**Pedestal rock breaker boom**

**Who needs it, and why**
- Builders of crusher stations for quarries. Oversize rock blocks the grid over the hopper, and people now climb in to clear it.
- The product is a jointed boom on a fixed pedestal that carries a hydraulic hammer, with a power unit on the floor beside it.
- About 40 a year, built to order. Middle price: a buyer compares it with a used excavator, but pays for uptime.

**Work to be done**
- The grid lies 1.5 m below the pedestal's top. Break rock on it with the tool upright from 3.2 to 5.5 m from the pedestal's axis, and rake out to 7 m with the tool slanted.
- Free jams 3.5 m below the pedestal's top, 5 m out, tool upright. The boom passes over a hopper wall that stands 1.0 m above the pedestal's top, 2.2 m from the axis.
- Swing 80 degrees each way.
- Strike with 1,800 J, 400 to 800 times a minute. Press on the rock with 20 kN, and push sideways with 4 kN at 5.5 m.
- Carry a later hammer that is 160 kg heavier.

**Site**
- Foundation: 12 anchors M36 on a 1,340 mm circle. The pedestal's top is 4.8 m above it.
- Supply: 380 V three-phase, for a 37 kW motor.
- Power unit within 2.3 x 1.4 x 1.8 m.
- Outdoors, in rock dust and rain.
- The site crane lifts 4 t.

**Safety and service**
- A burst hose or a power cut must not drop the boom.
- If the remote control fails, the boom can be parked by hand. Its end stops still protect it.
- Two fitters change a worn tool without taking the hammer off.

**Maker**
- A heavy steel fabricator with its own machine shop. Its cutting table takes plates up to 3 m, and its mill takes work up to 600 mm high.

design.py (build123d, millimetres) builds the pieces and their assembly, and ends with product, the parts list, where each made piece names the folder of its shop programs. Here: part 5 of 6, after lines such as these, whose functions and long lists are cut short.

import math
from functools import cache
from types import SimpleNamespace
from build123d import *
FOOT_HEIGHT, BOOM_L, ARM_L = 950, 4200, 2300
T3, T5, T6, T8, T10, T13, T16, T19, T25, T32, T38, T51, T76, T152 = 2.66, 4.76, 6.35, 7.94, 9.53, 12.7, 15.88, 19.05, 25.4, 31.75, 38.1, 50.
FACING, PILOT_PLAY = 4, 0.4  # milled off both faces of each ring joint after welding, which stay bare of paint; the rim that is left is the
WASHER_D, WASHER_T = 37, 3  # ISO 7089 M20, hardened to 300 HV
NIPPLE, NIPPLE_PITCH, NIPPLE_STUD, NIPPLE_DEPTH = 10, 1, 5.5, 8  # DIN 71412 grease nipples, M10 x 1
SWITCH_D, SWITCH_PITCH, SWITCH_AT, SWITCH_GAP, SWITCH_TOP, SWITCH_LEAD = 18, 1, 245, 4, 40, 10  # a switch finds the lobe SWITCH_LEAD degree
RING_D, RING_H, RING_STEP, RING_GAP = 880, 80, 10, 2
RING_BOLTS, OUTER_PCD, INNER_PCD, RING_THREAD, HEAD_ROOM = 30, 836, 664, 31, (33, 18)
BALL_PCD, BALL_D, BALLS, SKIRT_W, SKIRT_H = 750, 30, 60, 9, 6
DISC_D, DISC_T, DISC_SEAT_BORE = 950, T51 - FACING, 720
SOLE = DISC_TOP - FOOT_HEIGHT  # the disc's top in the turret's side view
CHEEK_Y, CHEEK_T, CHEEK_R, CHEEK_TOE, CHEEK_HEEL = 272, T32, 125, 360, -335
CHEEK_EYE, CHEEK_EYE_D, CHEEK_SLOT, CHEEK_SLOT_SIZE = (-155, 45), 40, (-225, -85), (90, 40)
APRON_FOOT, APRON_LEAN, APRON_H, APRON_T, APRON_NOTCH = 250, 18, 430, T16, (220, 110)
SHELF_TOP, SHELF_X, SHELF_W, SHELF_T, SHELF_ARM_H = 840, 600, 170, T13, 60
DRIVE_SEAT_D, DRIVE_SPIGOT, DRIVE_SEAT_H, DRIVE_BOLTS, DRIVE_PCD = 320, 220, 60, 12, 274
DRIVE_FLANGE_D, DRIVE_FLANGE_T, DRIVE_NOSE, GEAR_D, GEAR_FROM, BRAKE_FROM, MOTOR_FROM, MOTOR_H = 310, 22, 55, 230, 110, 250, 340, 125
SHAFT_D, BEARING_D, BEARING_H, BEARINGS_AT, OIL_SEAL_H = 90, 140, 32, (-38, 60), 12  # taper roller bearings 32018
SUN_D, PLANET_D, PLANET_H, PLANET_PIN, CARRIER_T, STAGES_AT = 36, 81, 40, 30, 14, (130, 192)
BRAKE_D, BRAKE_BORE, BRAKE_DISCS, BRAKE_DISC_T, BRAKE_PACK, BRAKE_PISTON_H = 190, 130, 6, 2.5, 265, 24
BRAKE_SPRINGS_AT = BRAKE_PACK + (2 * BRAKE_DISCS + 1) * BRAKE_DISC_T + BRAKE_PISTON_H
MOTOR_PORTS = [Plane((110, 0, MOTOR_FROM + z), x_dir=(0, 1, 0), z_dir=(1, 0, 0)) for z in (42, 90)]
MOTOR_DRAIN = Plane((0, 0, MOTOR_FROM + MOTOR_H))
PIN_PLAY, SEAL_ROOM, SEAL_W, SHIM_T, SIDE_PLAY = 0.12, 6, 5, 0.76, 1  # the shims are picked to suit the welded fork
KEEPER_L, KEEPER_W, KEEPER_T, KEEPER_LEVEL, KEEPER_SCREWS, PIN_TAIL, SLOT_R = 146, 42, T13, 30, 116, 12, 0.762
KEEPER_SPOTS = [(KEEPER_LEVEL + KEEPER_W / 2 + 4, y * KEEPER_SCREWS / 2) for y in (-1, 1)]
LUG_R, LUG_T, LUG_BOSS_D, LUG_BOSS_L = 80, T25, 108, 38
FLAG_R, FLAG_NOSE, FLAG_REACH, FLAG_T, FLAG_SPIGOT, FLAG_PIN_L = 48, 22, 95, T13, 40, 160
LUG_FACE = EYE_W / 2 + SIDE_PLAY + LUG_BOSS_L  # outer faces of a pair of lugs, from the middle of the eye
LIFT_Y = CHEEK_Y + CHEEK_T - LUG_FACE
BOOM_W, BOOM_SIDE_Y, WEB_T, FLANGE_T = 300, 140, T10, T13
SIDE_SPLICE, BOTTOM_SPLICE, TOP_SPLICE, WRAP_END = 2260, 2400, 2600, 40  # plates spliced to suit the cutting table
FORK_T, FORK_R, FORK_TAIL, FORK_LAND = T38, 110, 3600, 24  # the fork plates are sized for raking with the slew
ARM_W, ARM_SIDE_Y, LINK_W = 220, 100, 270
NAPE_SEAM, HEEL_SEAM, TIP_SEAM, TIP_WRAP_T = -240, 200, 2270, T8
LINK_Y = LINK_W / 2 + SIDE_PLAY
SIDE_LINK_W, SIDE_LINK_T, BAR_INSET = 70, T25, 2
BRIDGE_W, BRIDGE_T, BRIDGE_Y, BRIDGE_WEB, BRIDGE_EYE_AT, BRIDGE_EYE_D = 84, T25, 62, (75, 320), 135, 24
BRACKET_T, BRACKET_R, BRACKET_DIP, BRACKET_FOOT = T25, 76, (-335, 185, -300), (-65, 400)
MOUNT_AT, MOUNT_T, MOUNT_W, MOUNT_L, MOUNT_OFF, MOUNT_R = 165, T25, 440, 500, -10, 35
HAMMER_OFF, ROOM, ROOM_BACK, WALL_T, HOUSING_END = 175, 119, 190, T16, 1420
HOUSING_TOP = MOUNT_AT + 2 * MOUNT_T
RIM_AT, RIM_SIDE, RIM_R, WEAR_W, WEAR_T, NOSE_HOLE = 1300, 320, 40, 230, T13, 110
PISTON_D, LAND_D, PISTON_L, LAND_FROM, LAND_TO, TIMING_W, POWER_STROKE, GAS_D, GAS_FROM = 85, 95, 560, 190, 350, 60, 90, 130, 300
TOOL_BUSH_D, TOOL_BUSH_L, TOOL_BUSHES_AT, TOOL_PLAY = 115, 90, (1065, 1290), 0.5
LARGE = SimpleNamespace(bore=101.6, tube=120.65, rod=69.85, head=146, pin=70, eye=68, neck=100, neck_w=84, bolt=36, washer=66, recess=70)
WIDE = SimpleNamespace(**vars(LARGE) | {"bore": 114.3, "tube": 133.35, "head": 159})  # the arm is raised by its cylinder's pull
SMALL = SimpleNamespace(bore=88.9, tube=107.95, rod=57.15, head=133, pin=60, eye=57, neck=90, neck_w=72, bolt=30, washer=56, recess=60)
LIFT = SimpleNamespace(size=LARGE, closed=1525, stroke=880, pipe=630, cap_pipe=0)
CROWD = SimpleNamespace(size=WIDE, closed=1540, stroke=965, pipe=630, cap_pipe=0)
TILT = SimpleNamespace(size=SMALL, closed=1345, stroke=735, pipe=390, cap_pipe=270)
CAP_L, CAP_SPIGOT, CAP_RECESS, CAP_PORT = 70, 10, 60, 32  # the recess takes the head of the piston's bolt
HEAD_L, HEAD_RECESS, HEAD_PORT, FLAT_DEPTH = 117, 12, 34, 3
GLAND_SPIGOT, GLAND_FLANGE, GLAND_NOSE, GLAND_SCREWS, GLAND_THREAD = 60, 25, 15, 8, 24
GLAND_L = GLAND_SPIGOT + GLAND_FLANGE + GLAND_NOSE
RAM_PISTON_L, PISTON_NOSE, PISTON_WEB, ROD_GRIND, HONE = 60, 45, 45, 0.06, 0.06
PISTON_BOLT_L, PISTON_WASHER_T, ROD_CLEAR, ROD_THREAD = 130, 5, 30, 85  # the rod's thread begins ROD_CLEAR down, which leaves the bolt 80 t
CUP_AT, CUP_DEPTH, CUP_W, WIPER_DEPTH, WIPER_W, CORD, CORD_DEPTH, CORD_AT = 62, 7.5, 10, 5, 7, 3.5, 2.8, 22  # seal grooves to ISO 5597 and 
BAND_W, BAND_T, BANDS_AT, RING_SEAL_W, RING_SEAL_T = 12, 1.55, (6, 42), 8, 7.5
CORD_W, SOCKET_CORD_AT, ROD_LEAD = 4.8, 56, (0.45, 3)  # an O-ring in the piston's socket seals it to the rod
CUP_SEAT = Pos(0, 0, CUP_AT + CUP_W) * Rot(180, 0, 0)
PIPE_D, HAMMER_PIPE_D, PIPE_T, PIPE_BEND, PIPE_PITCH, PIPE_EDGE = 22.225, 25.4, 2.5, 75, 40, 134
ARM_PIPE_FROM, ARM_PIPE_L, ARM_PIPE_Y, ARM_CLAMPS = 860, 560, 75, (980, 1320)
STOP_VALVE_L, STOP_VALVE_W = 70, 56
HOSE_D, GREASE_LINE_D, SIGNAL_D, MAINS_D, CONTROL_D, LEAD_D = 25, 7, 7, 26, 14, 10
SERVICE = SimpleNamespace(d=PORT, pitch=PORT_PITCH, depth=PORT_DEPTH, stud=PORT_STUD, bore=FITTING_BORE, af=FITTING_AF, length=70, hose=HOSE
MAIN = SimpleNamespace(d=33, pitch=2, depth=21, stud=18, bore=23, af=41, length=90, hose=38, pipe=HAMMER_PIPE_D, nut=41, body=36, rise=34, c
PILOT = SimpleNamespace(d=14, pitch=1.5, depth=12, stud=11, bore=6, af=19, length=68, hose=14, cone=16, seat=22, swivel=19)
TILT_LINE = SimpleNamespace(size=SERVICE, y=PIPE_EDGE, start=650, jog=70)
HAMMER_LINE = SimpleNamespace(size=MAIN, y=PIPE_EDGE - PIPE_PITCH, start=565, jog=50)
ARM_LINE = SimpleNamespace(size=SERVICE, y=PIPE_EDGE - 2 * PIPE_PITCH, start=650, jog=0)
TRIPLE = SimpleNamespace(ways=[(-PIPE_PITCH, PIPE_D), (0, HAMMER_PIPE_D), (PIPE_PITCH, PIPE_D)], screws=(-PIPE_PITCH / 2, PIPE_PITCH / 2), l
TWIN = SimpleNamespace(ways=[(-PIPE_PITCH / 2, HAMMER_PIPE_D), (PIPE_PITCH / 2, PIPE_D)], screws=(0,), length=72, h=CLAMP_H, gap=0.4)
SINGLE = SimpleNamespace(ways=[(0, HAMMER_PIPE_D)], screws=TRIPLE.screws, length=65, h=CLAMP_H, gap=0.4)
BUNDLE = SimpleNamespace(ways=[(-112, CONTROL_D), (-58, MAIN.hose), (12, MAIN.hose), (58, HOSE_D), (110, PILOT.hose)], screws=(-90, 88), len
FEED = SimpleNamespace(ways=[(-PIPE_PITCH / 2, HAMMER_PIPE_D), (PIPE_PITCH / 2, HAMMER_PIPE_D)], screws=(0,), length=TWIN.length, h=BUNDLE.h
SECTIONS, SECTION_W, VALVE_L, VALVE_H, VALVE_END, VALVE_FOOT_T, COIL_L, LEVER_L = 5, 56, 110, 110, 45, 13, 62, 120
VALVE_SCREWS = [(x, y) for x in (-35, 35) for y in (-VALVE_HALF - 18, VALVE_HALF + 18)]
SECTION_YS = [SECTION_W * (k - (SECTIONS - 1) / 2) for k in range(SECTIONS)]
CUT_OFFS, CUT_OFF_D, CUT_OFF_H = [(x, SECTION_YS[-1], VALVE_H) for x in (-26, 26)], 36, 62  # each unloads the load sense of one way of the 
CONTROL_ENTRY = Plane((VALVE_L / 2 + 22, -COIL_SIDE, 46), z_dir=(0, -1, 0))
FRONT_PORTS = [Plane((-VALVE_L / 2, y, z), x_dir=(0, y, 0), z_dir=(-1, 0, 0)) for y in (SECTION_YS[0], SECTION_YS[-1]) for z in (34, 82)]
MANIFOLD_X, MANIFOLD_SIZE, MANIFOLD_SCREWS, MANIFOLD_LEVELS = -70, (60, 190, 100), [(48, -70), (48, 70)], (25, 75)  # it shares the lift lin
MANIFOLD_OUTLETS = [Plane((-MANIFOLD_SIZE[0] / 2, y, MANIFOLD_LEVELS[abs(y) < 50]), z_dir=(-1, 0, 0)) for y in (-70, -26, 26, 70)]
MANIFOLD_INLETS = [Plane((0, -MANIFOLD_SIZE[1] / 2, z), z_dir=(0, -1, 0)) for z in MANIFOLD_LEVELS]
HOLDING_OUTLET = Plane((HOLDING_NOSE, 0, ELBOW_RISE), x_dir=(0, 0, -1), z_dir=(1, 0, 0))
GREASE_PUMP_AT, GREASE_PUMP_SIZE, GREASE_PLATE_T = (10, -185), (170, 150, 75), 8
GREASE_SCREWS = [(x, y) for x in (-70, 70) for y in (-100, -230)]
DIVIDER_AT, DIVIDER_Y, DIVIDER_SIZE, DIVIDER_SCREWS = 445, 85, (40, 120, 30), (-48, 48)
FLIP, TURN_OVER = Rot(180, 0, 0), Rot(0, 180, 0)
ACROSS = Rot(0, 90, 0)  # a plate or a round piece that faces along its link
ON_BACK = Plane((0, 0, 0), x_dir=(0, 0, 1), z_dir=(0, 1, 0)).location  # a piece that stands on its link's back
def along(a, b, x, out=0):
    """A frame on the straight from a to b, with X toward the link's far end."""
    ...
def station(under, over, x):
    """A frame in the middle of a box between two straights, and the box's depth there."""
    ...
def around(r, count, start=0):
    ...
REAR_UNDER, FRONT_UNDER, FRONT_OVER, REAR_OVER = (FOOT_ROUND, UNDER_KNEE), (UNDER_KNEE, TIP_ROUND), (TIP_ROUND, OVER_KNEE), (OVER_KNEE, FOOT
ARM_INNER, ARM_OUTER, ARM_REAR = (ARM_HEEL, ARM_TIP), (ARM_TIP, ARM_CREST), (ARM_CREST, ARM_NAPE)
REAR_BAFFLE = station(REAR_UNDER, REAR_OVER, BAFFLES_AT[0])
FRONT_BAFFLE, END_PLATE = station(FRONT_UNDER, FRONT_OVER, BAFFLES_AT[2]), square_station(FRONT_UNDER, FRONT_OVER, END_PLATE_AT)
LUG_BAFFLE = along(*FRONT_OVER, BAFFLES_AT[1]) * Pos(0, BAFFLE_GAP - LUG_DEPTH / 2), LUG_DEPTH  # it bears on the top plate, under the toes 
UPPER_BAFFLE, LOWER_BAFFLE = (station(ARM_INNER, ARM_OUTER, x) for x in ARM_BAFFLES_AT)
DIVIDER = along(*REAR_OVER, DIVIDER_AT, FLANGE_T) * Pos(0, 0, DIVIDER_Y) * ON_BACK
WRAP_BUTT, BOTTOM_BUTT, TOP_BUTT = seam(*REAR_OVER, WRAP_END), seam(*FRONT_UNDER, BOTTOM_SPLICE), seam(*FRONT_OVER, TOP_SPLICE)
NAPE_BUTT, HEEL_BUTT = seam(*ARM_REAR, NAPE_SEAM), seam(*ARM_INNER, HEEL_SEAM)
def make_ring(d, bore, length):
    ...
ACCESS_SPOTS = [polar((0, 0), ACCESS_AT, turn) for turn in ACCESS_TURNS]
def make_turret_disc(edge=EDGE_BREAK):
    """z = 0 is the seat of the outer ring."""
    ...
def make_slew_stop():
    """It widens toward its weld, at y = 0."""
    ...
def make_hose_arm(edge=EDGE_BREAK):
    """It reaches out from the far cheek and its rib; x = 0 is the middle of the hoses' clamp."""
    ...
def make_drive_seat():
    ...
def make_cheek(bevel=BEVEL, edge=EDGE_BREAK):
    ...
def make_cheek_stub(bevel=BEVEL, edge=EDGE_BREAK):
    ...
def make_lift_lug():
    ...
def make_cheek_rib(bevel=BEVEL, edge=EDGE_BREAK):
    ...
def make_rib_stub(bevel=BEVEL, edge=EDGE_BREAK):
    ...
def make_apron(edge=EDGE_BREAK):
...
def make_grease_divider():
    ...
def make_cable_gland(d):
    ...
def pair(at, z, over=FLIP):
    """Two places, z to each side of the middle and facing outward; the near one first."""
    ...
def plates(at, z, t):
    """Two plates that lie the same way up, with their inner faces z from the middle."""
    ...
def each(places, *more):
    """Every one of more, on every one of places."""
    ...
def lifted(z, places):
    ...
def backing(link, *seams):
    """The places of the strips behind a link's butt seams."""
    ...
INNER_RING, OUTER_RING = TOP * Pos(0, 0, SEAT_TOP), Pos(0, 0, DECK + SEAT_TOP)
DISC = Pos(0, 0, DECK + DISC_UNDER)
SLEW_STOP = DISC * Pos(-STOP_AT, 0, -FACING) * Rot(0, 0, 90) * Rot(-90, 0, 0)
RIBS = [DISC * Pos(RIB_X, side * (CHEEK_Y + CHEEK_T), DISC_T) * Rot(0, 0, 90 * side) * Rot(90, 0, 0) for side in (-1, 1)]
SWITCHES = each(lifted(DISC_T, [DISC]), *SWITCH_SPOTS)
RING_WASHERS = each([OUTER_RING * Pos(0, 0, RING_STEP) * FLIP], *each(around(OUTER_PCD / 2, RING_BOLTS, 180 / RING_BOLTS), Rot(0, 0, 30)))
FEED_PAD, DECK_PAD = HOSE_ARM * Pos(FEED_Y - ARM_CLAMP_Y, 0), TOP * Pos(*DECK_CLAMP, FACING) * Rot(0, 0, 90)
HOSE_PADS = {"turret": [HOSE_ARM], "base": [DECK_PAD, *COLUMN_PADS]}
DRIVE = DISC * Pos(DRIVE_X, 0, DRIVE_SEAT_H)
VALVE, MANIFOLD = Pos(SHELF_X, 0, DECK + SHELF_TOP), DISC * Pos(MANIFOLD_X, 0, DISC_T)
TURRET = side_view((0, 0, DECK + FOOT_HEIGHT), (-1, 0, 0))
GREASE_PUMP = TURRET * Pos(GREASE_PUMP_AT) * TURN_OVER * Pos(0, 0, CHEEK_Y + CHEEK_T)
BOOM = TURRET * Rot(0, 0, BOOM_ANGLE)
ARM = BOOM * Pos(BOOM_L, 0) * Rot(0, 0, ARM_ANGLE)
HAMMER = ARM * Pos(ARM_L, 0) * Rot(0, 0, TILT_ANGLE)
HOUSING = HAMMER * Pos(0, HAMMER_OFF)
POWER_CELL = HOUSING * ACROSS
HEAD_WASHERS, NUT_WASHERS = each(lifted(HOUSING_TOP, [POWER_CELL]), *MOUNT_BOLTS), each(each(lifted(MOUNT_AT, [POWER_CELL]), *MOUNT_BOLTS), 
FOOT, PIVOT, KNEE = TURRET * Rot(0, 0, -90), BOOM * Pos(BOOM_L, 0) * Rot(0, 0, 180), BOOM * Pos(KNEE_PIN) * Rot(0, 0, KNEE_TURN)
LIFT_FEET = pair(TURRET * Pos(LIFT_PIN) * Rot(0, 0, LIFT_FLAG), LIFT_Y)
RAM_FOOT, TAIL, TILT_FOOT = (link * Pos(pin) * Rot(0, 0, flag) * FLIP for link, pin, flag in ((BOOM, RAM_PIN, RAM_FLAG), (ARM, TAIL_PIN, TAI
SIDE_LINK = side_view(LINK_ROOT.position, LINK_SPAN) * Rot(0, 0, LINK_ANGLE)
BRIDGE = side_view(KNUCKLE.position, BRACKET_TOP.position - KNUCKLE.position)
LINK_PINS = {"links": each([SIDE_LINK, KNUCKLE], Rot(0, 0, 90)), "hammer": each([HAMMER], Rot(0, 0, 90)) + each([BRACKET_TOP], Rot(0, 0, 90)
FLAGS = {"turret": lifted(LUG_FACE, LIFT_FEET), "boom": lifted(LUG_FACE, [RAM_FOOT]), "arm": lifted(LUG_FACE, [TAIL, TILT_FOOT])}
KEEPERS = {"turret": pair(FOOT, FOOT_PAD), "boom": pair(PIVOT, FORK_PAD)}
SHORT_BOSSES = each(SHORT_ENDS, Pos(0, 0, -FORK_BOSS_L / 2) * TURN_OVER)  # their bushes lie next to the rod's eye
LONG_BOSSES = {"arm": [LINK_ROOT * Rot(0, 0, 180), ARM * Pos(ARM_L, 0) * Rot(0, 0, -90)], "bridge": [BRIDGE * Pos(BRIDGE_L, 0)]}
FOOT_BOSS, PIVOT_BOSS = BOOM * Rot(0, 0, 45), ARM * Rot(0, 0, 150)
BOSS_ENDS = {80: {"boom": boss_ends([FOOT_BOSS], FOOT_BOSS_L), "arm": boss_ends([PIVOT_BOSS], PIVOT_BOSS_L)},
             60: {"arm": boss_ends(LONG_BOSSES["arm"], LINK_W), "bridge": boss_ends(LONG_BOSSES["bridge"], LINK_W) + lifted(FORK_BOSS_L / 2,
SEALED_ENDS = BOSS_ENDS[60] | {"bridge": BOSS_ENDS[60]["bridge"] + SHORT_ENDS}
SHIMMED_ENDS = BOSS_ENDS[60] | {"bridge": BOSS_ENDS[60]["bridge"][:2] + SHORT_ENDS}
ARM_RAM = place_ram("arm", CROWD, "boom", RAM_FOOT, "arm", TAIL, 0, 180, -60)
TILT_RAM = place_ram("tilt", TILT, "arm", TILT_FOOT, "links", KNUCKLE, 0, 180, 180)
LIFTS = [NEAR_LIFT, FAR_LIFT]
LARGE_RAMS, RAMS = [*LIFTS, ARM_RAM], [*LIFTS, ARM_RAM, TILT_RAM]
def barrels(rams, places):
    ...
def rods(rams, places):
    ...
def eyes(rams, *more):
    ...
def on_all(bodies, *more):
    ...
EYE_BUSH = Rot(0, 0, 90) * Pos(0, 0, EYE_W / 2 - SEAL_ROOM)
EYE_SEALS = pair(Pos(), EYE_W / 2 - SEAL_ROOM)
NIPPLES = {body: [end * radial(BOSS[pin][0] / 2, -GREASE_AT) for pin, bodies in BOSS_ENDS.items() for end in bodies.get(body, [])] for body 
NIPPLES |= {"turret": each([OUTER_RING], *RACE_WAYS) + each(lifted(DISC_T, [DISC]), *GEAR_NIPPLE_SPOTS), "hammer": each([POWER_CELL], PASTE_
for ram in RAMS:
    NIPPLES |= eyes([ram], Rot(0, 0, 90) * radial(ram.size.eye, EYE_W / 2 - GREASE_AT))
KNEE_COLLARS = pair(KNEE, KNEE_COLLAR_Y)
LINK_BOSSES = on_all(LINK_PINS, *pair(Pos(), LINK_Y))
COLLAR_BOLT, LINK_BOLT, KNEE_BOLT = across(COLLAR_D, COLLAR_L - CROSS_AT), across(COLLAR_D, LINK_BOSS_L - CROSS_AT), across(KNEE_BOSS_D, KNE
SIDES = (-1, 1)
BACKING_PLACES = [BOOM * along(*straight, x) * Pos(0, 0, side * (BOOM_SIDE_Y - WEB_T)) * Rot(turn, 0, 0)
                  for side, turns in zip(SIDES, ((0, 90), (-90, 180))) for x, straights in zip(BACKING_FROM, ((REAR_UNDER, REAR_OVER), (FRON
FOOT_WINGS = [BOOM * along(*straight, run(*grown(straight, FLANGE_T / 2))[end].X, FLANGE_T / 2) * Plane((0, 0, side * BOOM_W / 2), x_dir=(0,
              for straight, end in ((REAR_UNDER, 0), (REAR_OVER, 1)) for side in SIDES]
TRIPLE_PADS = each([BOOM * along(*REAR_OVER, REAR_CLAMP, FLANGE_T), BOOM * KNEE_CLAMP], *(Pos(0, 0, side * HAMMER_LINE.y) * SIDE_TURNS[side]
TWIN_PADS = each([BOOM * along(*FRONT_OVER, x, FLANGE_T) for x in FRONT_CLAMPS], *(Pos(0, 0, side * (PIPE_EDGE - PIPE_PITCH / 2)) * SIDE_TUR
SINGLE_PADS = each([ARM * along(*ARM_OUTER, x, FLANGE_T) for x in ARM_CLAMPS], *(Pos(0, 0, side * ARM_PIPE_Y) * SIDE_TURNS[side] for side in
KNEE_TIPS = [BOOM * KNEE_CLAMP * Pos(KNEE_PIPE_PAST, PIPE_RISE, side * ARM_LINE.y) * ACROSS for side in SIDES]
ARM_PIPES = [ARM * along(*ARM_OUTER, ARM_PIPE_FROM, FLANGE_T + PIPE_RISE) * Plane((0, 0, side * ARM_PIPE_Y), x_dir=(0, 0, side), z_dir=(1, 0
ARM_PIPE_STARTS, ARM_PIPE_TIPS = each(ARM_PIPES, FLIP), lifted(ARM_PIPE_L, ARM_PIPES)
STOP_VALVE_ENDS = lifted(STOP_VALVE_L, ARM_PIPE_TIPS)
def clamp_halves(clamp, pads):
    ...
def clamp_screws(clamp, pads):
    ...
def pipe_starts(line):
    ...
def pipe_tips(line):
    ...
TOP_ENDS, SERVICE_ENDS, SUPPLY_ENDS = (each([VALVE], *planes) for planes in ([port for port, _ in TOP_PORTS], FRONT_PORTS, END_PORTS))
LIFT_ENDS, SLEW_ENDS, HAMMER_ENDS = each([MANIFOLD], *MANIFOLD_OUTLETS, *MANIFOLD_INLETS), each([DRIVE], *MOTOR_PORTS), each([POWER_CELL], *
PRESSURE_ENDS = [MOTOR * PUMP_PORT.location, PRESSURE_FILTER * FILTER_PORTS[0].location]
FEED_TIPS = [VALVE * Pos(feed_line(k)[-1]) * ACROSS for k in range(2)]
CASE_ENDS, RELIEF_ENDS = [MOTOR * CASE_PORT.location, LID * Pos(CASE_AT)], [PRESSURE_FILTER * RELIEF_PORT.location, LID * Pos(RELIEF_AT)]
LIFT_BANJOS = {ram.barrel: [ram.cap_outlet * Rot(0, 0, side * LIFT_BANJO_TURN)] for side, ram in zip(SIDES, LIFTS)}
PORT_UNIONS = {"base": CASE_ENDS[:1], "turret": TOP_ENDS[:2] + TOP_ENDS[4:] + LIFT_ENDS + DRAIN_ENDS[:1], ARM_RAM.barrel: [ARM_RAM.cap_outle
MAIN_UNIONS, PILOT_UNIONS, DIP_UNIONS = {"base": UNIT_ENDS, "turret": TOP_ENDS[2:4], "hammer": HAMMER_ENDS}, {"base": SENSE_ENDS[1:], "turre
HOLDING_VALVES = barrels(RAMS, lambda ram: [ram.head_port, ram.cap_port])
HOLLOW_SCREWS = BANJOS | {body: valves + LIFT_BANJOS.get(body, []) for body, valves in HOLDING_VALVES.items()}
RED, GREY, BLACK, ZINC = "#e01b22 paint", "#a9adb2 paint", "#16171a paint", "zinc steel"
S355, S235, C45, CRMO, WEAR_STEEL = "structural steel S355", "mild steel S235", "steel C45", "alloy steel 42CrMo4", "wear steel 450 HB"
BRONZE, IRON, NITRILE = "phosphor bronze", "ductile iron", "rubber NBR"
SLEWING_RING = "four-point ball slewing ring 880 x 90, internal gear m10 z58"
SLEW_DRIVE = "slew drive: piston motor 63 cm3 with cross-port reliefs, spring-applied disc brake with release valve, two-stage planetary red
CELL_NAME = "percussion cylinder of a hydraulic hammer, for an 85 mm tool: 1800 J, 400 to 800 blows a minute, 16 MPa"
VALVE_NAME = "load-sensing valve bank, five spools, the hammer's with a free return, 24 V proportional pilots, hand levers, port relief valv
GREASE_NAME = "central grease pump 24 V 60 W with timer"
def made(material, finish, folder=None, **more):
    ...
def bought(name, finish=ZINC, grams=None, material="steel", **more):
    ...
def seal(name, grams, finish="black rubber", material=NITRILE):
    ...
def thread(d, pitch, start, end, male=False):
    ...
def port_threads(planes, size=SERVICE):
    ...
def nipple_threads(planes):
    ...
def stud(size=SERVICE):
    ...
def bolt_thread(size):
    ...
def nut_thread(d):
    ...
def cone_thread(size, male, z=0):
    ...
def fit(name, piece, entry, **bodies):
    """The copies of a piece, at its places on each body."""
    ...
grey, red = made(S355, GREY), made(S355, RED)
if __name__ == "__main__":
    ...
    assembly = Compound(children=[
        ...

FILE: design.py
        *fit("Inner ring", make_inner_ring(), bought(SLEWING_RING, "steel", 82000), base=[INNER_RING]),  # Inner ring
        *fit("Outer ring", make_outer_ring(), bought(SLEWING_RING, GREY, 89000, threads=nipple_threads(RACE_WAYS)), turret=[OUTER_RING]),  # Outer ring
        *fit("Ball row", make_ball_row(), bought(SLEWING_RING, "steel", 6700), turret=[OUTER_RING]),  # Ball row
        *fit("Loading plug", make_loading_plug(), bought(SLEWING_RING, "steel", 310), turret=[OUTER_RING]),  # Loading plug
        *fit("Ring seal", make_ring_seal(), bought(SLEWING_RING, "black rubber", 170, NITRILE), turret=lifted(RING_STEP - SKIRT_H / 2, [OUTER_RING])),  # Ring seal
        *fit("Inner ring screw", make_socket_screw(20, 100), bought("ISO4762 M20x100 10.9", "blackened steel"), base=each(lifted(RING_H - HEAD_ROOM[1], [INNER_RING]), *around(INNER_PCD / 2, RING_BOLTS, 180 / RING_BOLTS))),  # Inner ring screw
        *fit("Ring washer", make_washer(), bought("ISO7089 M20 300HV", "blackened steel"), turret=RING_WASHERS),  # Ring washer
        *fit("Outer ring bolt", make_hex_bolt(20, 110), bought("ISO4017 M20x110 10.9", "blackened steel"), turret=lifted(WASHER_T, RING_WASHERS)),  # Outer ring bolt

        *fit("Turret disc", make_turret_disc(), grey, turret=[DISC]),  # Turret disc
        *fit("Slew stop", make_slew_stop(), grey, turret=[SLEW_STOP]),  # Slew stop
        *fit("Drive seat", make_drive_seat(), grey, turret=lifted(-DRIVE_SEAT_H, [DRIVE])),  # Drive seat
        *fit("Cheek stub", make_cheek_stub(), grey, turret=plates(TURRET, CHEEK_Y, CHEEK_T)),  # Cheek stub
        *fit("Cheek", make_cheek(), grey, turret=plates(TURRET, CHEEK_Y, CHEEK_T)),  # Cheek
        *fit("Cheek boss", make_cheek_boss(), grey, turret=pair(FOOT, CHEEK_Y + CHEEK_T)),  # Cheek boss
        *fit("Rib stub", make_rib_stub(), grey, turret=RIBS),  # Rib stub
        *fit("Cheek rib", make_cheek_rib(), grey, turret=RIBS),  # Cheek rib
        *fit("Lift lug", make_lift_lug(), grey, turret=plates(TURRET, LIFT_Y - LUG_FACE + CHEEK_T - LUG_T, LUG_T)),  # Lift lug
        *fit("Lift boss", make_lug_boss(LARGE.pin, CHEEK_T), grey, turret=each(LIFT_FEET, *pair(Pos(), LUG_FACE - LUG_BOSS_L))),  # Lift boss
        *fit("Apron", make_apron(), grey, turret=[TURRET * Pos(APRON_FOOT, SOLE) * Rot(0, 0, APRON_LEAN) * ACROSS]),  # Apron
        *fit("Shelf arm", make_shelf_arm(), grey, turret=plates(TURRET * Pos((CHEEK_HEEL - SHELF_X - SHELF_W / 2) / 2, SHELF_TOP - FOOT_HEIGHT - SHELF_ARM_H / 2), CHEEK_Y + CHEEK_T - SHELF_T, SHELF_T)),  # Shelf arm
        *fit("Shelf", make_shelf(), grey, turret=lifted(-SHELF_T, [VALVE])),  # Shelf
        *fit("Hose arm", make_hose_arm(), grey, turret=HOSE_PADS["turret"]),  # Hose arm
        *fit("Hose clamp", make_clamp_half(BUNDLE), bought("multi-line hose clamp half, 2 x 38, 25 and 2 x 14", "black plastic", 170, "PA6"), **{body: clamp_halves(BUNDLE, pads) for body, pads in HOSE_PADS.items()}),  # Hose clamp
        *fit("Hose clamp screw", make_hex_bolt(8, 70), bought("ISO4017 M8x70"), **{body: clamp_screws(BUNDLE, pads) for body, pads in HOSE_PADS.items()}),  # Hose clamp screw
        *fit("Access plug", make_access_plug(), seal("rubber plug for a 70 hole", 110), turret=each(lifted(DISC_T, [DISC]), *ACCESS_SPOTS)),  # Access plug
        *fit("Grommet", make_grommet(), seal("push-in rubber grommet for a 40 hole", 62), turret=[TURRET * Pos(*CHEEK_EYE, -CHEEK_Y - CHEEK_T)]),  # Grommet
        *fit("Slew switch", make_slew_switch(), bought("inductive proximity switch M18x1 on an extension tube, 24 V 0.2 A, opens over steel", "steel", 190, threads=[thread(SWITCH_D, SWITCH_PITCH, (0, 0, 0), (0, 0, -DISC_T - FACING), True)]), turret=SWITCHES),  # Slew switch

        *fit("Drive housing", make_drive_housing(), bought(SLEW_DRIVE, BLACK, 52000, "cast iron"), turret=[DRIVE]),  # Drive housing
        *fit("Pinion shaft", make_pinion_shaft(), bought(SLEW_DRIVE, "steel", 20000), pinion=[DRIVE]),  # Pinion shaft
        *fit("Taper bearing", make_taper_bearing(), bought(SLEW_DRIVE, "steel", 1750), turret=each([DRIVE], *((0, 0, z) for z in BEARINGS_AT))),  # Taper bearing
        *fit("Pinion seal", make_lip_seal(BEARING_D, SHAFT_D + 10, OIL_SEAL_H), bought(SLEW_DRIVE, "black rubber", 90, NITRILE), turret=lifted(-DRIVE_NOSE, [DRIVE])),  # Pinion seal
        *fit("Planet", make_ring(PLANET_D - 0.4, PLANET_PIN + 0.1, PLANET_H), bought(SLEW_DRIVE, "steel", 1380), **{body: each(lifted(z, [DRIVE]), *PLANET_SEATS) for body, z in zip(("pinion", "carrier"), STAGES_AT)}),  # Planet
        *fit("First carrier", make_first_carrier(), bought(SLEW_DRIVE, "steel", 3300), carrier=[DRIVE]),  # First carrier
        *fit("Slew rotor", make_slew_rotor(), bought(SLEW_DRIVE, "steel", 3900), rotor=[DRIVE]),  # Slew rotor
        *fit("Brake housing", make_brake_housing(), bought(SLEW_DRIVE, BLACK, 11500, "cast iron"), turret=[DRIVE]),  # Brake housing
        *fit("Friction disc", make_ring(BRAKE_BORE - 4, SUN_D - 0.4, BRAKE_DISC_T), bought(SLEW_DRIVE, "bronze", 220), rotor=each([DRIVE], *((0, 0, BRAKE_PACK + (2 * k + 1) * BRAKE_DISC_T) for k in range(BRAKE_DISCS)))),  # Friction disc
        *fit("Steel disc", make_ring(BRAKE_BORE, SUN_D + 20, BRAKE_DISC_T), bought(SLEW_DRIVE, "steel", 210), turret=each([DRIVE], *((0, 0, BRAKE_PACK + 2 * k * BRAKE_DISC_T) for k in range(BRAKE_DISCS + 1)))),  # Steel disc

        *fit("Brake piston", make_ring(BRAKE_BORE, SUN_D + 20, BRAKE_PISTON_H), bought(SLEW_DRIVE, "steel", 2000), turret=lifted(BRAKE_SPRINGS_AT - BRAKE_PISTON_H, [DRIVE])),  # Brake piston
        *fit("Brake spring", make_ring(22, 12, MOTOR_FROM - BRAKE_SPRINGS_AT), bought(SLEW_DRIVE, "steel", 25), turret=each(lifted(BRAKE_SPRINGS_AT, [DRIVE]), *around(BRAKE_BORE / 2 - 18, 6))),  # Brake spring
        *fit("Slew motor", make_slew_motor(), bought(SLEW_DRIVE, BLACK, 13000, "cast iron", threads=port_threads([*MOTOR_PORTS, MOTOR_DRAIN])), turret=[DRIVE]),  # Slew motor
        *fit("Drive screw", make_socket_screw(16, 45), bought("ISO4762 M16x45 10.9", "blackened steel"), turret=each(lifted(DRIVE_FLANGE_T, [DRIVE]), *around(DRIVE_PCD / 2, DRIVE_BOLTS, 180 / DRIVE_BOLTS))),  # Drive screw

        *fit("Valve bank", make_valve_bank(), bought(VALVE_NAME, BLACK, 37000, "cast iron", threads=[one for port, size in VALVE_PORTS for one in port_threads([port], size)]), turret=[VALVE]),  # Valve bank
        *fit("Pilot cap", make_pilot_cap(), bought(VALVE_NAME, "#e9d44a plastic", 20, "PA6"), turret=each([VALVE], *(((VALVE_L + COIL_L) / 2, y, 100) for y in SECTION_YS))),  # Pilot cap
        *fit("Valve lever", make_valve_lever(), bought(VALVE_NAME, BLACK, 90), turret=each([VALVE], *(Pos(VALVE_L / 2 + COIL_L, y, 70) * ACROSS for y in SECTION_YS))),  # Valve lever
        *fit("Slew cut-off", make_cut_off(), bought(VALVE_NAME, BLACK, 380), turret=each([VALVE], *CUT_OFFS)),  # Slew cut-off
        *fit("Valve gland", make_cable_gland(CONTROL_D), bought(VALVE_NAME, "black plastic", 18, "PA6"), turret=each([VALVE], CONTROL_ENTRY)),  # Valve gland
        *fit("Lift manifold", make_lift_manifold(), bought("hydraulic manifold, two lines of one inlet and two outlets M22x1.5, 315 bar", ZINC, 8700, threads=port_threads(MANIFOLD_OUTLETS + MANIFOLD_INLETS)), turret=[MANIFOLD]),  # Lift manifold
        *fit("Grease pump", make_grease_pump(), bought(GREASE_NAME, "black plastic", 4500, "PA6-GF30"), turret=[GREASE_PUMP]),  # Grease pump
        *fit("Grease pump cover", make_grease_pump_cover(), bought(GREASE_NAME, "#f2661c plastic", 600, "PA6-GF30"), turret=[GREASE_PUMP]),  # Grease pump cover
        *fit("Grease pump panel", make_grease_pump_panel(), bought(GREASE_NAME, "black plastic", 25, "PC"), turret=[GREASE_PUMP]),  # Grease pump panel
        *fit("Grease divider", make_grease_divider(), bought("progressive grease divider, six outlets", "#e8e8e8 paint", 1100), boom=[BOOM * DIVIDER]),  # Grease divider
        *fit("Divider screw", make_socket_screw(8, 40), bought("ISO4762 M8x40"), boom=each([BOOM * DIVIDER], *((0, y, DIVIDER_SIZE[2]) for y in DIVIDER_SCREWS))),  # Divider screw
        *fit("Valve screw", make_hex_bolt(10, 25), bought("ISO4017 M10x25"), turret=each(lifted(VALVE_FOOT_T, [VALVE]), *VALVE_SCREWS) + each(lifted(VALVE_FOOT_T, [MANIFOLD]), *MANIFOLD_SCREWS) + each(lifted(GREASE_PLATE_T, [GREASE_PUMP]), *GREASE_SCREWS)),  # Valve screw

        *fit("Boom rear side", make_boom_rear_side(), red, boom=plates(BOOM, BOOM_SIDE_Y - WEB_T, WEB_T)),  # Boom rear side
        *fit("Boom front side", make_boom_front_side(), red, boom=plates(BOOM, BOOM_SIDE_Y - WEB_T, WEB_T)),  # Boom front side
        *fit("Splice bar", make_splice_bar(), red, boom=plates(BOOM * Pos(station(FRONT_UNDER, FRONT_OVER, SIDE_SPLICE)[0].position), BOOM_SIDE_Y - WEB_T - T6, T6)),  # Splice bar
        *fit("Backing angle", make_backing_angle(), made(S235, RED), boom=BACKING_PLACES),  # Backing angle
        *fit("Splice strip", make_splice_strip(), red, boom=backing(BOOM, BOTTOM_BUTT, TOP_BUTT)),  # Splice strip
        *fit("Foot strip", make_foot_strip(), red, boom=backing(BOOM, WRAP_BUTT)),  # Foot strip
        *fit("Rear baffle", make_baffle(BOOM_SIDE_Y, REAR_BAFFLE[1]), red, boom=[BOOM * REAR_BAFFLE[0] * ACROSS]),  # Rear baffle
        *fit("Lug baffle", make_baffle(BOOM_SIDE_Y, LUG_BAFFLE[1]), red, boom=[BOOM * LUG_BAFFLE[0] * ACROSS]),  # Lug baffle
        *fit("Front baffle", make_baffle(BOOM_SIDE_Y, FRONT_BAFFLE[1]), red, boom=[BOOM * FRONT_BAFFLE[0] * ACROSS]),  # Front baffle
        *fit("Boom end plate", make_boom_end_plate(), red, boom=lifted(-WEB_T, [BOOM * END_PLATE[0] * ACROSS])),  # Boom end plate
        *fit("Boom rear bottom", make_boom_rear_bottom(), red, boom=[BOOM]),  # Boom rear bottom
        *fit("Boom front bottom", make_boom_front_bottom(), red, boom=[BOOM * along(*FRONT_UNDER, BOTTOM_SPLICE) * Pos(0, -FLANGE_T) * ON_BACK]),  # Boom front bottom
        *fit("Boom rear top", make_boom_rear_top(), red, boom=[BOOM]),  # Boom rear top
        *fit("Boom front top", make_boom_front_top(), red, boom=[BOOM * along(*FRONT_OVER, TOP_SPLICE) * ON_BACK]),  # Boom front top
        *fit("Foot boss", make_foot_boss(), red, boom=[FOOT_BOSS]),  # Foot boss
        *fit("Foot collar", make_foot_collar(), red, boom=pair(BOOM, BOOM_SIDE_Y)),  # Foot collar
        *fit("Foot wing", make_foot_wing(), red, boom=FOOT_WINGS),  # Foot wing
        *fit("Knee boss", make_knee_boss(), red, boom=[KNEE]),  # Knee boss
        *fit("Fork plate", make_fork_plate(), red, boom=plates(BOOM, BOOM_SIDE_Y, FORK_T)),  # Fork plate
        *fit("Fork boss", make_fork_boss(), red, boom=pair(PIVOT, BOOM_SIDE_Y + FORK_T)),  # Fork boss
        *fit("Boom lug", make_boom_lug(), red, boom=plates(BOOM, LUG_FACE - LUG_T, LUG_T)),  # Boom lug
        *fit("Sling lug", make_boom_sling_lug(), red, boom=[BOOM]),  # Sling lug
        *fit("Large lug boss", make_lug_boss(LARGE.pin), red, boom=pair(RAM_FOOT, LUG_FACE - LUG_BOSS_L), arm=pair(TAIL, LUG_FACE - LUG_BOSS_L)),  # Large lug boss

        *fit("Arm side", make_arm_side(), red, arm=plates(ARM, ARM_SIDE_Y - WEB_T, WEB_T)),  # Arm side
        *fit("Upper baffle", make_baffle(ARM_SIDE_Y, UPPER_BAFFLE[1]), red, arm=[ARM * UPPER_BAFFLE[0] * ACROSS]),  # Upper baffle
        *fit("Lower baffle", make_baffle(ARM_SIDE_Y, LOWER_BAFFLE[1]), red, arm=[ARM * LOWER_BAFFLE[0] * ACROSS]),  # Lower baffle
        *fit("Arm strip", make_arm_strip(), red, arm=backing(ARM, NAPE_BUTT, HEEL_BUTT)),  # Arm strip
        *fit("Arm outer flange", make_arm_outer_flange(), red, arm=[ARM]),  # Arm outer flange
        *fit("Arm tail plate", make_arm_tail_plate(), red, arm=[ARM]),  # Arm tail plate
        *fit("Arm inner flange", make_arm_inner_flange(), red, arm=[ARM * along(*ARM_INNER, HEEL_SEAM) * Pos(0, -FLANGE_T) * ON_BACK]),  # Arm inner flange
        *fit("Arm tip wrap", make_arm_tip_wrap(), red, arm=[ARM]),  # Arm tip wrap
        *fit("Pivot boss", make_pivot_boss(), red, arm=[PIVOT_BOSS]),  # Pivot boss
        *fit("Long boss", make_long_boss(), red, **LONG_BOSSES),  # Long boss
        *fit("Tail ear", make_tail_ear(), red, arm=plates(ARM, LUG_FACE - LUG_T, LUG_T)),  # Tail ear
        *fit("Tilt lug", make_tilt_lug(), red, arm=plates(ARM, LUG_FACE - LUG_T, LUG_T)),  # Tilt lug
        *fit("Small lug boss", make_lug_boss(SMALL.pin), red, arm=pair(TILT_FOOT, LUG_FACE - LUG_BOSS_L)),  # Small lug boss

        *fit("Side link", make_side_link(), red, links=plates(SIDE_LINK, LINK_Y + BAR_INSET, SIDE_LINK_T)),  # Side link
        *fit("Link boss", make_link_boss(), red, links=LINK_BOSSES["links"]),  # Link boss
        *fit("Bridge bar", make_bridge_bar(), red, bridge=plates(BRIDGE, BRIDGE_Y, BRIDGE_T)),  # Bridge bar
        *fit("Bridge web", make_bridge_web(), red, bridge=[BRIDGE * Pos(sum(BRIDGE_WEB) / 2, -T16 / 2) * Rot(-90, 0, 0)]),  # Bridge web
        *fit("Short boss", make_short_boss(), red, bridge=SHORT_BOSSES),  # Short boss
        *fit("Bracket cheek", make_bracket_cheek(), red, hammer=plates(HAMMER, LINK_Y + BAR_INSET, BRACKET_T)),  # Bracket cheek
        *fit("Bracket boss", make_bracket_boss(), red, hammer=LINK_BOSSES["hammer"]),  # Bracket boss
        *fit("Mount plate", make_mount_plate(), red, hammer=lifted(MOUNT_AT, [POWER_CELL])),  # Mount plate

        *fit("Bush 80", make_bush(80), made(BRONZE, "bronze"), **on_all(BOSS_ENDS[80], (0, 0, -SEAL_ROOM))),  # Bush 80
        *fit("Bush 70", make_bush(70), made(BRONZE, "bronze"), **eyes(LARGE_RAMS, EYE_BUSH)),  # Bush 70
        *fit("Bush 60", make_bush(60), made(BRONZE, "bronze"), **on_all(BOSS_ENDS[60], (0, 0, -SEAL_ROOM)), **eyes([TILT_RAM], EYE_BUSH)),  # Bush 60
        *fit("Dust seal 80", make_dust_seal(80), seal("pin dust seal 80 x 95 x 5, steel case", 18), **on_all(BOSS_ENDS[80], (0, 0, -SEAL_ROOM))),  # Dust seal 80
        *fit("Dust seal 70", make_dust_seal(70), seal("pin dust seal 70 x 82 x 5, steel case", 13), **eyes(LARGE_RAMS, *EYE_SEALS)),  # Dust seal 70
        *fit("Dust seal 60", make_dust_seal(60), seal("pin dust seal 60 x 72 x 5, steel case", 11), **on_all(SEALED_ENDS, (0, 0, -SEAL_ROOM)), **eyes([TILT_RAM], *EYE_SEALS)),  # Dust seal 60
        *fit("Grease nipple", make_nipple(), bought("cone-head lubricating nipple M10x1", ZINC, 6.1, threads=[thread(NIPPLE, NIPPLE_PITCH, (0, 0, 0), (0, 0, -NIPPLE_STUD), True)]), **NIPPLES),  # Grease nipple
        *fit("Shim 80", make_shim(80), made(S235, "steel"), **BOSS_ENDS[80]),  # Shim 80
        *fit("Shim 60", make_shim(60), made(S235, "steel"), **SHIMMED_ENDS),  # Shim 60
        *fit("Foot pin", make_foot_pin(), made(CRMO, "steel"), turret=[FOOT]),  # Foot pin
        *fit("Pivot pin", make_pivot_pin(), made(CRMO, "steel"), boom=[PIVOT]),  # Pivot pin
        *fit("Knee pin", make_knee_pin(), made(CRMO, "steel"), boom=[KNEE]),  # Knee pin
        *fit("Link pin", make_link_pin(), made(CRMO, "steel"), **LINK_PINS),  # Link pin
        *fit("Flag pin 70", make_flag_pin(70), made(CRMO, "steel"), **FLAGS | {"arm": FLAGS["arm"][:1]}),  # Flag pin 70
        *fit("Flag pin 60", make_flag_pin(60), made(CRMO, "steel"), arm=FLAGS["arm"][1:]),  # Flag pin 60
        *fit("Grey flag", make_flag(), made(S355, GREY, "flag"), turret=FLAGS["turret"]),  # Grey flag
        *fit("Flag", make_flag(), red, boom=FLAGS["boom"], arm=FLAGS["arm"]),  # Flag
        *fit("Flag screw", make_hex_bolt(16, 35), bought("ISO4017 M16x35"), **on_all(FLAGS, (FLAG_REACH, 0, FLAG_T))),  # Flag screw
        *fit("Grey keeper", make_keeper(), made(S355, GREY, "keeper"), turret=KEEPERS["turret"]),  # Grey keeper
        *fit("Keeper", make_keeper(), red, boom=KEEPERS["boom"]),  # Keeper
        *fit("Keeper screw", make_hex_bolt(12, 30), bought("ISO4017 M12x30"), **on_all(KEEPERS, *((*spot, KEEPER_T) for spot in KEEPER_SPOTS))),  # Keeper screw
        *fit("Knee collar", make_knee_collar(), made(S355, BLACK), boom=KNEE_COLLARS),  # Knee collar
        *fit("Collar bolt", make_hex_bolt(12, 120), bought("ISO4017 M12x120"), boom=each(KNEE_COLLARS, COLLAR_BOLT[1]), **on_all(LINK_BOSSES, LINK_BOLT[1])),  # Collar bolt
        *fit("Knee bolt", make_hex_bolt(12, 150), bought("ISO4017 M12x150"), boom=each(pair(KNEE, 0), KNEE_BOLT[1])),  # Knee bolt
        *fit("Cross nut", make_lock_nut(12), bought("ISO7040 M12"), boom=each(KNEE_COLLARS, COLLAR_BOLT[0]) + each(pair(KNEE, 0), KNEE_BOLT[0]), **on_all(LINK_BOSSES, LINK_BOLT[0])),  # Cross nut

        *fit("Large eye", make_eye(LARGE), made(S355, BLACK), **eyes(LARGE_RAMS, Pos())),  # Large eye
        *fit("Small eye", make_eye(SMALL), made(S355, BLACK), **eyes([TILT_RAM], Pos())),  # Small eye
        *fit("Large cap", make_cap(LARGE), made(S355, BLACK), **barrels(LIFTS, lambda ram: [ram.cap])),  # Large cap
        *fit("Wide cap", make_cap(WIDE), made(S355, BLACK), **barrels([ARM_RAM], lambda ram: [ram.cap])),  # Wide cap
        *fit("Small cap", make_cap(SMALL), made(S355, BLACK), **barrels([TILT_RAM], lambda ram: [ram.cap])),  # Small cap
        *fit("Lift barrel", make_barrel(LIFT), made(S355, BLACK), **barrels(LIFTS, lambda ram: lifted(CAP_L, [ram.axis]))),  # Lift barrel
        *fit("Arm barrel", make_barrel(CROWD), made(S355, BLACK), **barrels([ARM_RAM], lambda ram: lifted(CAP_L, [ram.axis]))),  # Arm barrel
        *fit("Tilt barrel", make_barrel(TILT), made(S355, BLACK), **barrels([TILT_RAM], lambda ram: lifted(CAP_L, [ram.axis]))),  # Tilt barrel
        *fit("Large head", make_head(LARGE), made(S355, BLACK), **barrels(LIFTS, lambda ram: [ram.head])),  # Large head
        *fit("Wide head", make_head(WIDE), made(S355, BLACK), **barrels([ARM_RAM], lambda ram: [ram.head])),  # Wide head
        *fit("Small head", make_head(SMALL), made(S355, BLACK), **barrels([TILT_RAM], lambda ram: [ram.head])),  # Small head
        *fit("Large gland", make_gland(LARGE), made(IRON, BLACK), **barrels(LIFTS, lambda ram: [ram.gland])),  # Large gland
        *fit("Wide gland", make_gland(WIDE), made(IRON, BLACK), **barrels([ARM_RAM], lambda ram: [ram.gland])),  # Wide gland
        *fit("Small gland", make_gland(SMALL), made(IRON, BLACK), **barrels([TILT_RAM], lambda ram: [ram.gland])),  # Small gland
        *fit("Gland screw", make_socket_screw(12, 45), bought("ISO4762 M12x45 12.9", "blackened steel"), **barrels(RAMS, lambda ram: each(lifted(HEAD_L + GLAND_FLANGE, [ram.head]), *around(gland_pcd(ram.size) / 2, GLAND_SCREWS, 180 / GLAND_SCREWS)))),  # Gland screw
        *fit("Large piston", make_piston(LARGE), made(IRON, "cast iron"), **rods(LIFTS, lambda ram: [ram.piston])),  # Large piston
        *fit("Wide piston", make_piston(WIDE), made(IRON, "cast iron"), **rods([ARM_RAM], lambda ram: [ram.piston])),  # Wide piston
        *fit("Small piston", make_piston(SMALL), made(IRON, "cast iron"), **rods([TILT_RAM], lambda ram: [ram.piston])),  # Small piston
        *fit("Lift rod", make_rod(LIFT), made(C45, "chrome"), **rods(LIFTS, lambda ram: lifted(PISTON_WEB, [ram.piston]))),  # Lift rod
        *fit("Arm rod", make_rod(CROWD), made(C45, "chrome"), **rods([ARM_RAM], lambda ram: lifted(PISTON_WEB, [ram.piston]))),  # Arm rod
        *fit("Tilt rod", make_rod(TILT), made(C45, "chrome"), **rods([TILT_RAM], lambda ram: lifted(PISTON_WEB, [ram.piston]))),  # Tilt rod
        *fit("Large piston washer", make_piston_washer(LARGE), bought("hardened plain washer 37 x 66 x 5, 300 HV", "blackened steel", 92), **rods(LARGE_RAMS, lambda ram: [ram.piston * FLIP])),  # Large piston washer
        *fit("Large piston bolt", make_hex_bolt(LARGE.bolt, PISTON_BOLT_L), bought("fine-thread hexagon bolt M36x2x130 to ISO 8765, class 10.9", "blackened steel", 1490, threads=bolt_thread(LARGE)), **rods(LARGE_RAMS, lambda ram: lifted(PISTON_WASHER_T, [ram.piston * FLIP]))),  # Large piston bolt
        *fit("Small piston washer", make_piston_washer(SMALL), bought("hardened plain washer 31 x 56 x 5, 300 HV", "blackened steel", 67), **rods([TILT_RAM], lambda ram: [ram.piston * FLIP])),  # Small piston washer
        *fit("Small piston bolt", make_hex_bolt(SMALL.bolt, PISTON_BOLT_L), bought("fine-thread hexagon bolt M30x2x130 to ISO 8765, class 10.9", "blackened steel", 980, threads=bolt_thread(SMALL)), **rods([TILT_RAM], lambda ram: lifted(PISTON_WASHER_T, [ram.piston * FLIP]))),  # Small piston bolt
        *fit("Large socket ring", make_o_ring(LARGE.rod + 2 * (CORD_DEPTH - CORD)), bought("ORING 68.45x3.5", "black rubber"), **rods(LARGE_RAMS, lambda ram: lifted(SOCKET_CORD_AT, [ram.piston]))),  # Large socket ring
        *fit("Small socket ring", make_o_ring(SMALL.rod + 2 * (CORD_DEPTH - CORD)), bought("ORING 55.75x3.5", "black rubber"), **rods([TILT_RAM], lambda ram: lifted(SOCKET_CORD_AT, [ram.piston]))),  # Small socket ring
        *fit("Large rod seal", make_rod_seal(LARGE), seal("hydraulic rod seal 69.85 x 84.85 x 10, polyurethane u-cup, 400 bar", 17, "#2a62b8 rubber", "TPU"), **barrels(LARGE_RAMS, lambda ram: [ram.gland * CUP_SEAT])),  # Large rod seal
        *fit("Small rod seal", make_rod_seal(SMALL), seal("hydraulic rod seal 57.15 x 72.15 x 10, polyurethane u-cup, 400 bar", 14, "#2a62b8 rubber", "TPU"), **barrels([TILT_RAM], lambda ram: [ram.gland * CUP_SEAT])),  # Small rod seal
        *fit("Large wiper", make_wiper(LARGE), seal("rod wiper 69.85 x 79.85 x 7, steel case", 12), **barrels(LARGE_RAMS, lambda ram: lifted(GLAND_L - WIPER_W, [ram.gland]))),  # Large wiper
        *fit("Small wiper", make_wiper(SMALL), seal("rod wiper 57.15 x 67.15 x 7, steel case", 10), **barrels([TILT_RAM], lambda ram: lifted(GLAND_L - WIPER_W, [ram.gland]))),  # Small wiper
        *fit("Large O-ring", make_o_ring(head_bore(LARGE) - 2 * CORD_DEPTH), bought("ORING 99x3.5", "black rubber"), **barrels(LIFTS, lambda ram: lifted(CORD_AT, [ram.gland]))),  # Large O-ring
        *fit("Wide O-ring", make_o_ring(head_bore(WIDE) - 2 * CORD_DEPTH), bought("ORING 111.7x3.5", "black rubber"), **barrels([ARM_RAM], lambda ram: lifted(CORD_AT, [ram.gland]))),  # Wide O-ring
        *fit("Small O-ring", make_o_ring(head_bore(SMALL) - 2 * CORD_DEPTH), bought("ORING 86.3x3.5", "black rubber"), **barrels([TILT_RAM], lambda ram: lifted(CORD_AT, [ram.gland]))),  # Small O-ring
        *fit("Large back-up ring", make_backup_ring(LARGE), seal("back-up ring 99 x 104.6 x 1.4, uncut, polyurethane 95 Shore A, 400 bar", 1.5, "#2a62b8 rubber", "TPU"), **barrels(LIFTS, lambda ram: lifted(CORD_AT + CORD_W / 2, [ram.gland]))),  # Large back-up ring
        *fit("Wide back-up ring", make_backup_ring(WIDE), seal("back-up ring 111.7 x 117.3 x 1.4, uncut, polyurethane 95 Shore A, 400 bar", 1.7, "#2a62b8 rubber", "TPU"), **barrels([ARM_RAM], lambda ram: lifted(CORD_AT + CORD_W / 2, [ram.gland]))),  # Wide back-up ring
        *fit("Small back-up ring", make_backup_ring(SMALL), seal("back-up ring 86.3 x 91.9 x 1.4, uncut, polyurethane 95 Shore A, 400 bar", 1.3, "#2a62b8 rubber", "TPU"), **barrels([TILT_RAM], lambda ram: lifted(CORD_AT + CORD_W / 2, [ram.gland]))),  # Small back-up ring
        *fit("Large piston seal", make_piston_seal(LARGE), seal("piston seal 101.6 x 86.6 x 8, polyurethane with nitrile energiser, 400 bar", 21, "#2a62b8 rubber", "TPU"), **rods(LIFTS, lambda ram: lifted((RAM_PISTON_L - RING_SEAL_W) / 2, [ram.piston]))),  # Large piston seal
        *fit("Wide piston seal", make_piston_seal(WIDE), seal("piston seal 114.3 x 99.3 x 8, polyurethane with nitrile energiser, 400 bar", 24, "#2a62b8 rubber", "TPU"), **rods([ARM_RAM], lambda ram: lifted((RAM_PISTON_L - RING_SEAL_W) / 2, [ram.piston]))),  # Wide piston seal
        *fit("Small piston seal", make_piston_seal(SMALL), seal("piston seal 88.9 x 73.9 x 8, polyurethane with nitrile energiser, 400 bar", 18, "#2a62b8 rubber", "TPU"), **rods([TILT_RAM], lambda ram: lifted((RAM_PISTON_L - RING_SEAL_W) / 2, [ram.piston]))),  # Small piston seal
        *fit("Large wear band", make_wear_band(LARGE), bought("split wear band 101.6 x 1.55 x 12", "#b5693a plastic", 8, "PA6-GF30", flexible=True), **rods(LIFTS, lambda ram: each([ram.piston], *((0, 0, z) for z in BANDS_AT)))),  # Large wear band
        *fit("Wide wear band", make_wear_band(WIDE), bought("split wear band 114.3 x 1.55 x 12", "#b5693a plastic", 9, "PA6-GF30", flexible=True), **rods([ARM_RAM], lambda ram: each([ram.piston], *((0, 0, z) for z in BANDS_AT)))),  # Wide wear band
        *fit("Small wear band", make_wear_band(SMALL), bought("split wear band 88.9 x 1.55 x 12", "#b5693a plastic", 7, "PA6-GF30", flexible=True), **rods([TILT_RAM], lambda ram: each([ram.piston], *((0, 0, z) for z in BANDS_AT)))),  # Small wear band
        *fit("Large ram pipe", make_straight_pipe(LIFT.pipe), made(S235, BLACK), **barrels(LARGE_RAMS, lambda ram: [ram.pipe])),  # Large ram pipe
        *fit("Tilt head pipe", make_straight_pipe(TILT.pipe), made(S235, BLACK), **barrels([TILT_RAM], lambda ram: [ram.pipe])),  # Tilt head pipe
        *fit("Tilt cap pipe", make_straight_pipe(TILT.cap_pipe), made(S235, BLACK), **barrels([TILT_RAM], lambda ram: [ram.cap_pipe])),  # Tilt cap pipe
        *fit("Large pipe band", make_pipe_band(LARGE), bought("band clip 121 with a saddle for a 22 pipe", BLACK, 150, flexible=True), **barrels(LIFTS, lambda ram: [ram.band])),  # Large pipe band
        *fit("Wide pipe band", make_pipe_band(WIDE), bought("band clip 133 with a saddle for a 22 pipe", BLACK, 160, flexible=True), **barrels([ARM_RAM], lambda ram: [ram.band])),  # Wide pipe band
        *fit("Small pipe band", make_pipe_band(SMALL), bought("band clip 108 with a saddle for a 22 pipe", BLACK, 140, flexible=True), **barrels([TILT_RAM], lambda ram: [ram.band])),  # Small pipe band

        *fit("Supply pipe", make_feed_pipe(0), made(S235, BLACK), turret=[VALVE]),  # Supply pipe
        *fit("Return pipe", make_feed_pipe(1), made(S235, BLACK), turret=[VALVE]),  # Return pipe
        *fit("Slew pipe", make_slew_pipe(), made(S235, BLACK), turret=each([VALVE], *(port.origin - FRONT_PORTS[2].origin for port in FRONT_PORTS[2:]))),  # Slew pipe
        *fit("Feed clamp", make_clamp_half(FEED), bought("twin pipe clamp half, 2 x 1 in", "aluminium", 120, "aluminium"), turret=clamp_halves(FEED, [FEED_PAD])),  # Feed clamp
        *fit("Feed clamp screw", make_hex_bolt(8, 70), bought("ISO4017 M8x70"), turret=clamp_screws(FEED, [FEED_PAD])),  # Feed clamp screw
        *fit("Near boom pipe", make_boom_pipe(TILT_LINE, -1), made(S235, BLACK), boom=lifted(-TILT_LINE.y, [BOOM])),  # Near boom pipe
        *fit("Near hammer pipe", make_boom_pipe(HAMMER_LINE, -1), made(S235, BLACK), boom=lifted(-HAMMER_LINE.y, [BOOM])),  # Near hammer pipe
        *fit("Far boom pipe", make_boom_pipe(TILT_LINE, 1), made(S235, BLACK), boom=lifted(TILT_LINE.y, [BOOM])),  # Far boom pipe
        *fit("Far hammer pipe", make_boom_pipe(HAMMER_LINE, 1), made(S235, BLACK), boom=lifted(HAMMER_LINE.y, [BOOM])),  # Far hammer pipe
        *fit("Knee pipe", make_boom_pipe(ARM_LINE), made(S235, BLACK), boom=each([BOOM], *((0, 0, side * ARM_LINE.y) for side in SIDES))),  # Knee pipe

        *fit("Arm pipe", make_straight_pipe(ARM_PIPE_L, HAMMER_PIPE_D), made(S235, BLACK), arm=ARM_PIPES),  # Arm pipe
        *fit("Triple pad", make_clamp_pad(TRIPLE), red, boom=TRIPLE_PADS),  # Triple pad
        *fit("Twin pad", make_clamp_pad(TWIN), red, boom=TWIN_PADS),  # Twin pad
        *fit("Single pad", make_clamp_pad(SINGLE), red, arm=SINGLE_PADS),  # Single pad
        *fit("Triple clamp", make_clamp_half(TRIPLE), bought("multi-line pipe clamp half, 7/8, 1 and 7/8 in", "aluminium", 120, "aluminium"), boom=clamp_halves(TRIPLE, TRIPLE_PADS)),  # Triple clamp
        *fit("Twin clamp", make_clamp_half(TWIN), bought("twin pipe clamp half, 1 and 7/8 in", "aluminium", 80, "aluminium"), boom=clamp_halves(TWIN, TWIN_PADS)),  # Twin clamp
        *fit("Single clamp", make_clamp_half(SINGLE), bought("pipe clamp half, 1 in", "aluminium", 75, "aluminium"), arm=clamp_halves(SINGLE, SINGLE_PADS)),  # Single clamp
        *fit("Clamp screw", make_hex_bolt(8, 50), bought("ISO4017 M8x50"), boom=clamp_screws(TRIPLE, TRIPLE_PADS) + clamp_screws(TWIN, TWIN_PADS), arm=clamp_screws(SINGLE, SINGLE_PADS)),  # Clamp screw
        *fit("Holding valve", make_holding_valve(), bought("counterbalance valve for banjo mounting, 80 L/min, set to 320 bar, pilot ratio 4", BLACK, 1100, threads=port_threads([HOLDING_OUTLET])), **HOLDING_VALVES),  # Holding valve
        *fit("Hollow screw", make_hollow_screw(), bought("hollow screw M22x1.5 with two sealing rings", ZINC, 170, threads=stud()), **HOLLOW_SCREWS),  # Hollow screw
        *fit("Pipe stud", make_fitting("stud", "pipe"), bought("stud union M22x1.5 to tube 7/8 in, cutting ring", BLACK, 190, threads=stud()), **barrels(RAMS, lambda ram: [ram.head_outlet, ram.cap_outlet][:1 + bool(ram.kind.cap_pipe)])),  # Pipe stud
        *fit("Port elbow", make_fitting("banjo", "hose", True), bought("banjo elbow for a hollow screw M22, with hose end DN16", ZINC, 420), turret=SERVICE_ENDS[:2], **LIFT_BANJOS),  # Port elbow
        *fit("Pipe banjo", make_fitting("banjo", "pipe", True), bought("banjo elbow for a hollow screw M22, to tube 7/8 in, cutting ring", ZINC, 380), base=RELIEF_ENDS[:1], turret=SERVICE_ENDS[2:] + SLEW_ENDS),  # Pipe banjo
        *fit("Main stud", make_fitting("stud", "pipe", size=MAIN), bought("stud union M33x2 to tube 1 in, cutting ring", ZINC, 360, threads=stud(MAIN)), base=PRESSURE_ENDS, turret=SUPPLY_ENDS),  # Main stud
        *fit("Port union", make_adaptor(SERVICE), bought("stud adaptor M22x1.5 to 24 degree cone M26x1.5", ZINC, 110, threads=stud() + cone_thread(SERVICE, True)), **PORT_UNIONS),  # Port union
        *fit("Main union", make_adaptor(MAIN), bought("stud adaptor M33x2 to 24 degree cone M36x2", ZINC, 240, threads=stud(MAIN) + cone_thread(MAIN, True)), **MAIN_UNIONS),  # Main union
        *fit("Pilot union", make_adaptor(PILOT), bought("stud adaptor M14x1.5 to 24 degree cone M16x1.5", ZINC, 45, threads=stud(PILOT) + cone_thread(PILOT, True)), **PILOT_UNIONS),  # Pilot union
        *fit("Service swivel", make_hose_end(SERVICE), bought("crimped hose end DN16 with O-ring cone and swivel nut M26x1.5", ZINC, 160, threads=cone_thread(SERVICE, False)), **PORT_UNIONS | {"base": PORT_UNIONS["base"] + DIP_UNIONS}),  # Service swivel
        *fit("Main swivel", make_hose_end(MAIN), bought("crimped hose end DN25 with O-ring cone and swivel nut M36x2", ZINC, 440, threads=cone_thread(MAIN, False)), **MAIN_UNIONS, arm=STOP_VALVE_ENDS),  # Main swivel
        *fit("Pilot swivel", make_hose_end(PILOT), bought("crimped hose end DN6 with O-ring cone and swivel nut M16x1.5", ZINC, 75, threads=cone_thread(PILOT, False)), **PILOT_UNIONS),  # Pilot swivel
        *fit("Pipe union", make_fitting("pipe", "hose"), bought("union for tube 7/8 in with hose end DN16, cutting ring", ZINC, 330), boom=pipe_tips(TILT_LINE) + KNEE_TIPS, **barrels(LARGE_RAMS, lambda ram: [ram.pipe_end])),  # Pipe union
        *fit("Hose elbow", make_fitting("pipe", "hose", True), bought("elbow for tube 7/8 in with hose end DN16, cutting ring", ZINC, 500), boom=pipe_starts(TILT_LINE) + pipe_starts(ARM_LINE), **barrels([TILT_RAM], lambda ram: [ram.pipe_end, ram.cap_pipe_end])),  # Hose elbow
        *fit("Hammer union", make_fitting("pipe", "hose", size=MAIN), bought("union for tube 1 in with hose end DN25, cutting ring", ZINC, 640), turret=FEED_TIPS, boom=pipe_tips(HAMMER_LINE)),  # Hammer union
        *fit("Stop valve", make_stop_valve(), bought("ball valve 315 bar, for tube 1 in with cutting ring, to 24 degree cone M36x2", ZINC, 1600, threads=cone_thread(MAIN, True, STOP_VALVE_L)), arm=ARM_PIPE_TIPS),  # Stop valve
        *fit("Hammer elbow", make_fitting("pipe", "hose", True, MAIN), bought("elbow for tube 1 in with hose end DN25, cutting ring", ZINC, 950), boom=pipe_starts(HAMMER_LINE), arm=ARM_PIPE_STARTS),  # Hammer elbow

        *fit("Housing flange", make_mount_plate(True), red, hammer=lifted(MOUNT_AT + MOUNT_T, [POWER_CELL])),  # Housing flange
        *fit("Housing side", make_housing_side(), red, hammer=plates(HOUSING, ROOM, WALL_T)),  # Housing side
        *fit("Housing back", make_housing_back(), red, hammer=[HOUSING]),  # Housing back
        *fit("Housing front", make_housing_front(), red, hammer=[HOUSING * Pos(HOUSING_TOP, ROOM) * ON_BACK]),  # Housing front
        *fit("Housing rim", make_housing_rim(), red, hammer=lifted(RIM_AT, [POWER_CELL])),  # Housing rim
        *fit("Wear plate", make_wear_plate(), made(WEAR_STEEL, RED), hammer=each(lifted((RIM_AT + WALL_T + HOUSING_END) / 2, [POWER_CELL]), *each(around(ROOM + WALL_T, 4), ACROSS))),  # Wear plate
        *fit("Housing nose", make_housing_nose(), red, hammer=lifted(HOUSING_END, [POWER_CELL])),  # Housing nose
        *fit("Hammer washer", make_washer(), bought("ISO7089 M20 300HV", RED), hammer=HEAD_WASHERS + NUT_WASHERS),  # Hammer washer
        *fit("Hammer bolt", make_hex_bolt(20, 90), bought("ISO4017 M20x90 10.9", RED), hammer=lifted(WASHER_T, HEAD_WASHERS)),  # Hammer bolt
        *fit("Hammer nut", make_steel_lock_nut(20), bought("all-metal lock nut M20 to ISO 7042, class 10", RED, 66, threads=nut_thread(20)), hammer=lifted(WASHER_T, NUT_WASHERS)),  # Hammer nut
        *fit("Back head", make_back_head(), bought(CELL_NAME, BLACK, 52000), hammer=[POWER_CELL]),  # Back head
        *fit("Cylinder block", make_cylinder_block(), bought(CELL_NAME, BLACK, 114000), hammer=[POWER_CELL]),  # Cylinder block
        *fit("Seal carrier", make_seal_carrier(), bought(CELL_NAME, "steel", 3900), hammer=[POWER_CELL]),  # Seal carrier
        *fit("Front head", make_front_head(), bought(CELL_NAME, BLACK, 112000, threads=nipple_threads([PASTE_WAY])), hammer=[POWER_CELL]),  # Front head
        *fit("Tie bolt", make_tie_bolt(), bought(CELL_NAME, "blackened steel", 4900), hammer=each([POWER_CELL], *TIE_SEATS)),  # Tie bolt
        *fit("Hammer piston", make_hammer_piston(), bought(CELL_NAME, "steel", 26000), striker=[POWER_CELL]),  # Hammer piston
        *fit("Cell seal", make_lip_seal(PISTON_D + 2 * CUP_DEPTH, PISTON_D, CUP_W), bought(CELL_NAME, "#2a62b8 rubber", 20, "TPU"), hammer=each([POWER_CELL], *((0, 0, z) for z in CELL_SEALS_AT))),  # Cell seal
        *fit("Thrust ring", make_thrust_ring(), bought(CELL_NAME, "steel", 2600), hammer=lifted(TOOL_BUSHES_AT[0], [POWER_CELL])),  # Thrust ring
        *fit("Tool bush", make_tool_bush(), bought(CELL_NAME, "steel", 3300), hammer=each([POWER_CELL], *((0, 0, z) for z in TOOL_BUSHES_AT))),  # Tool bush
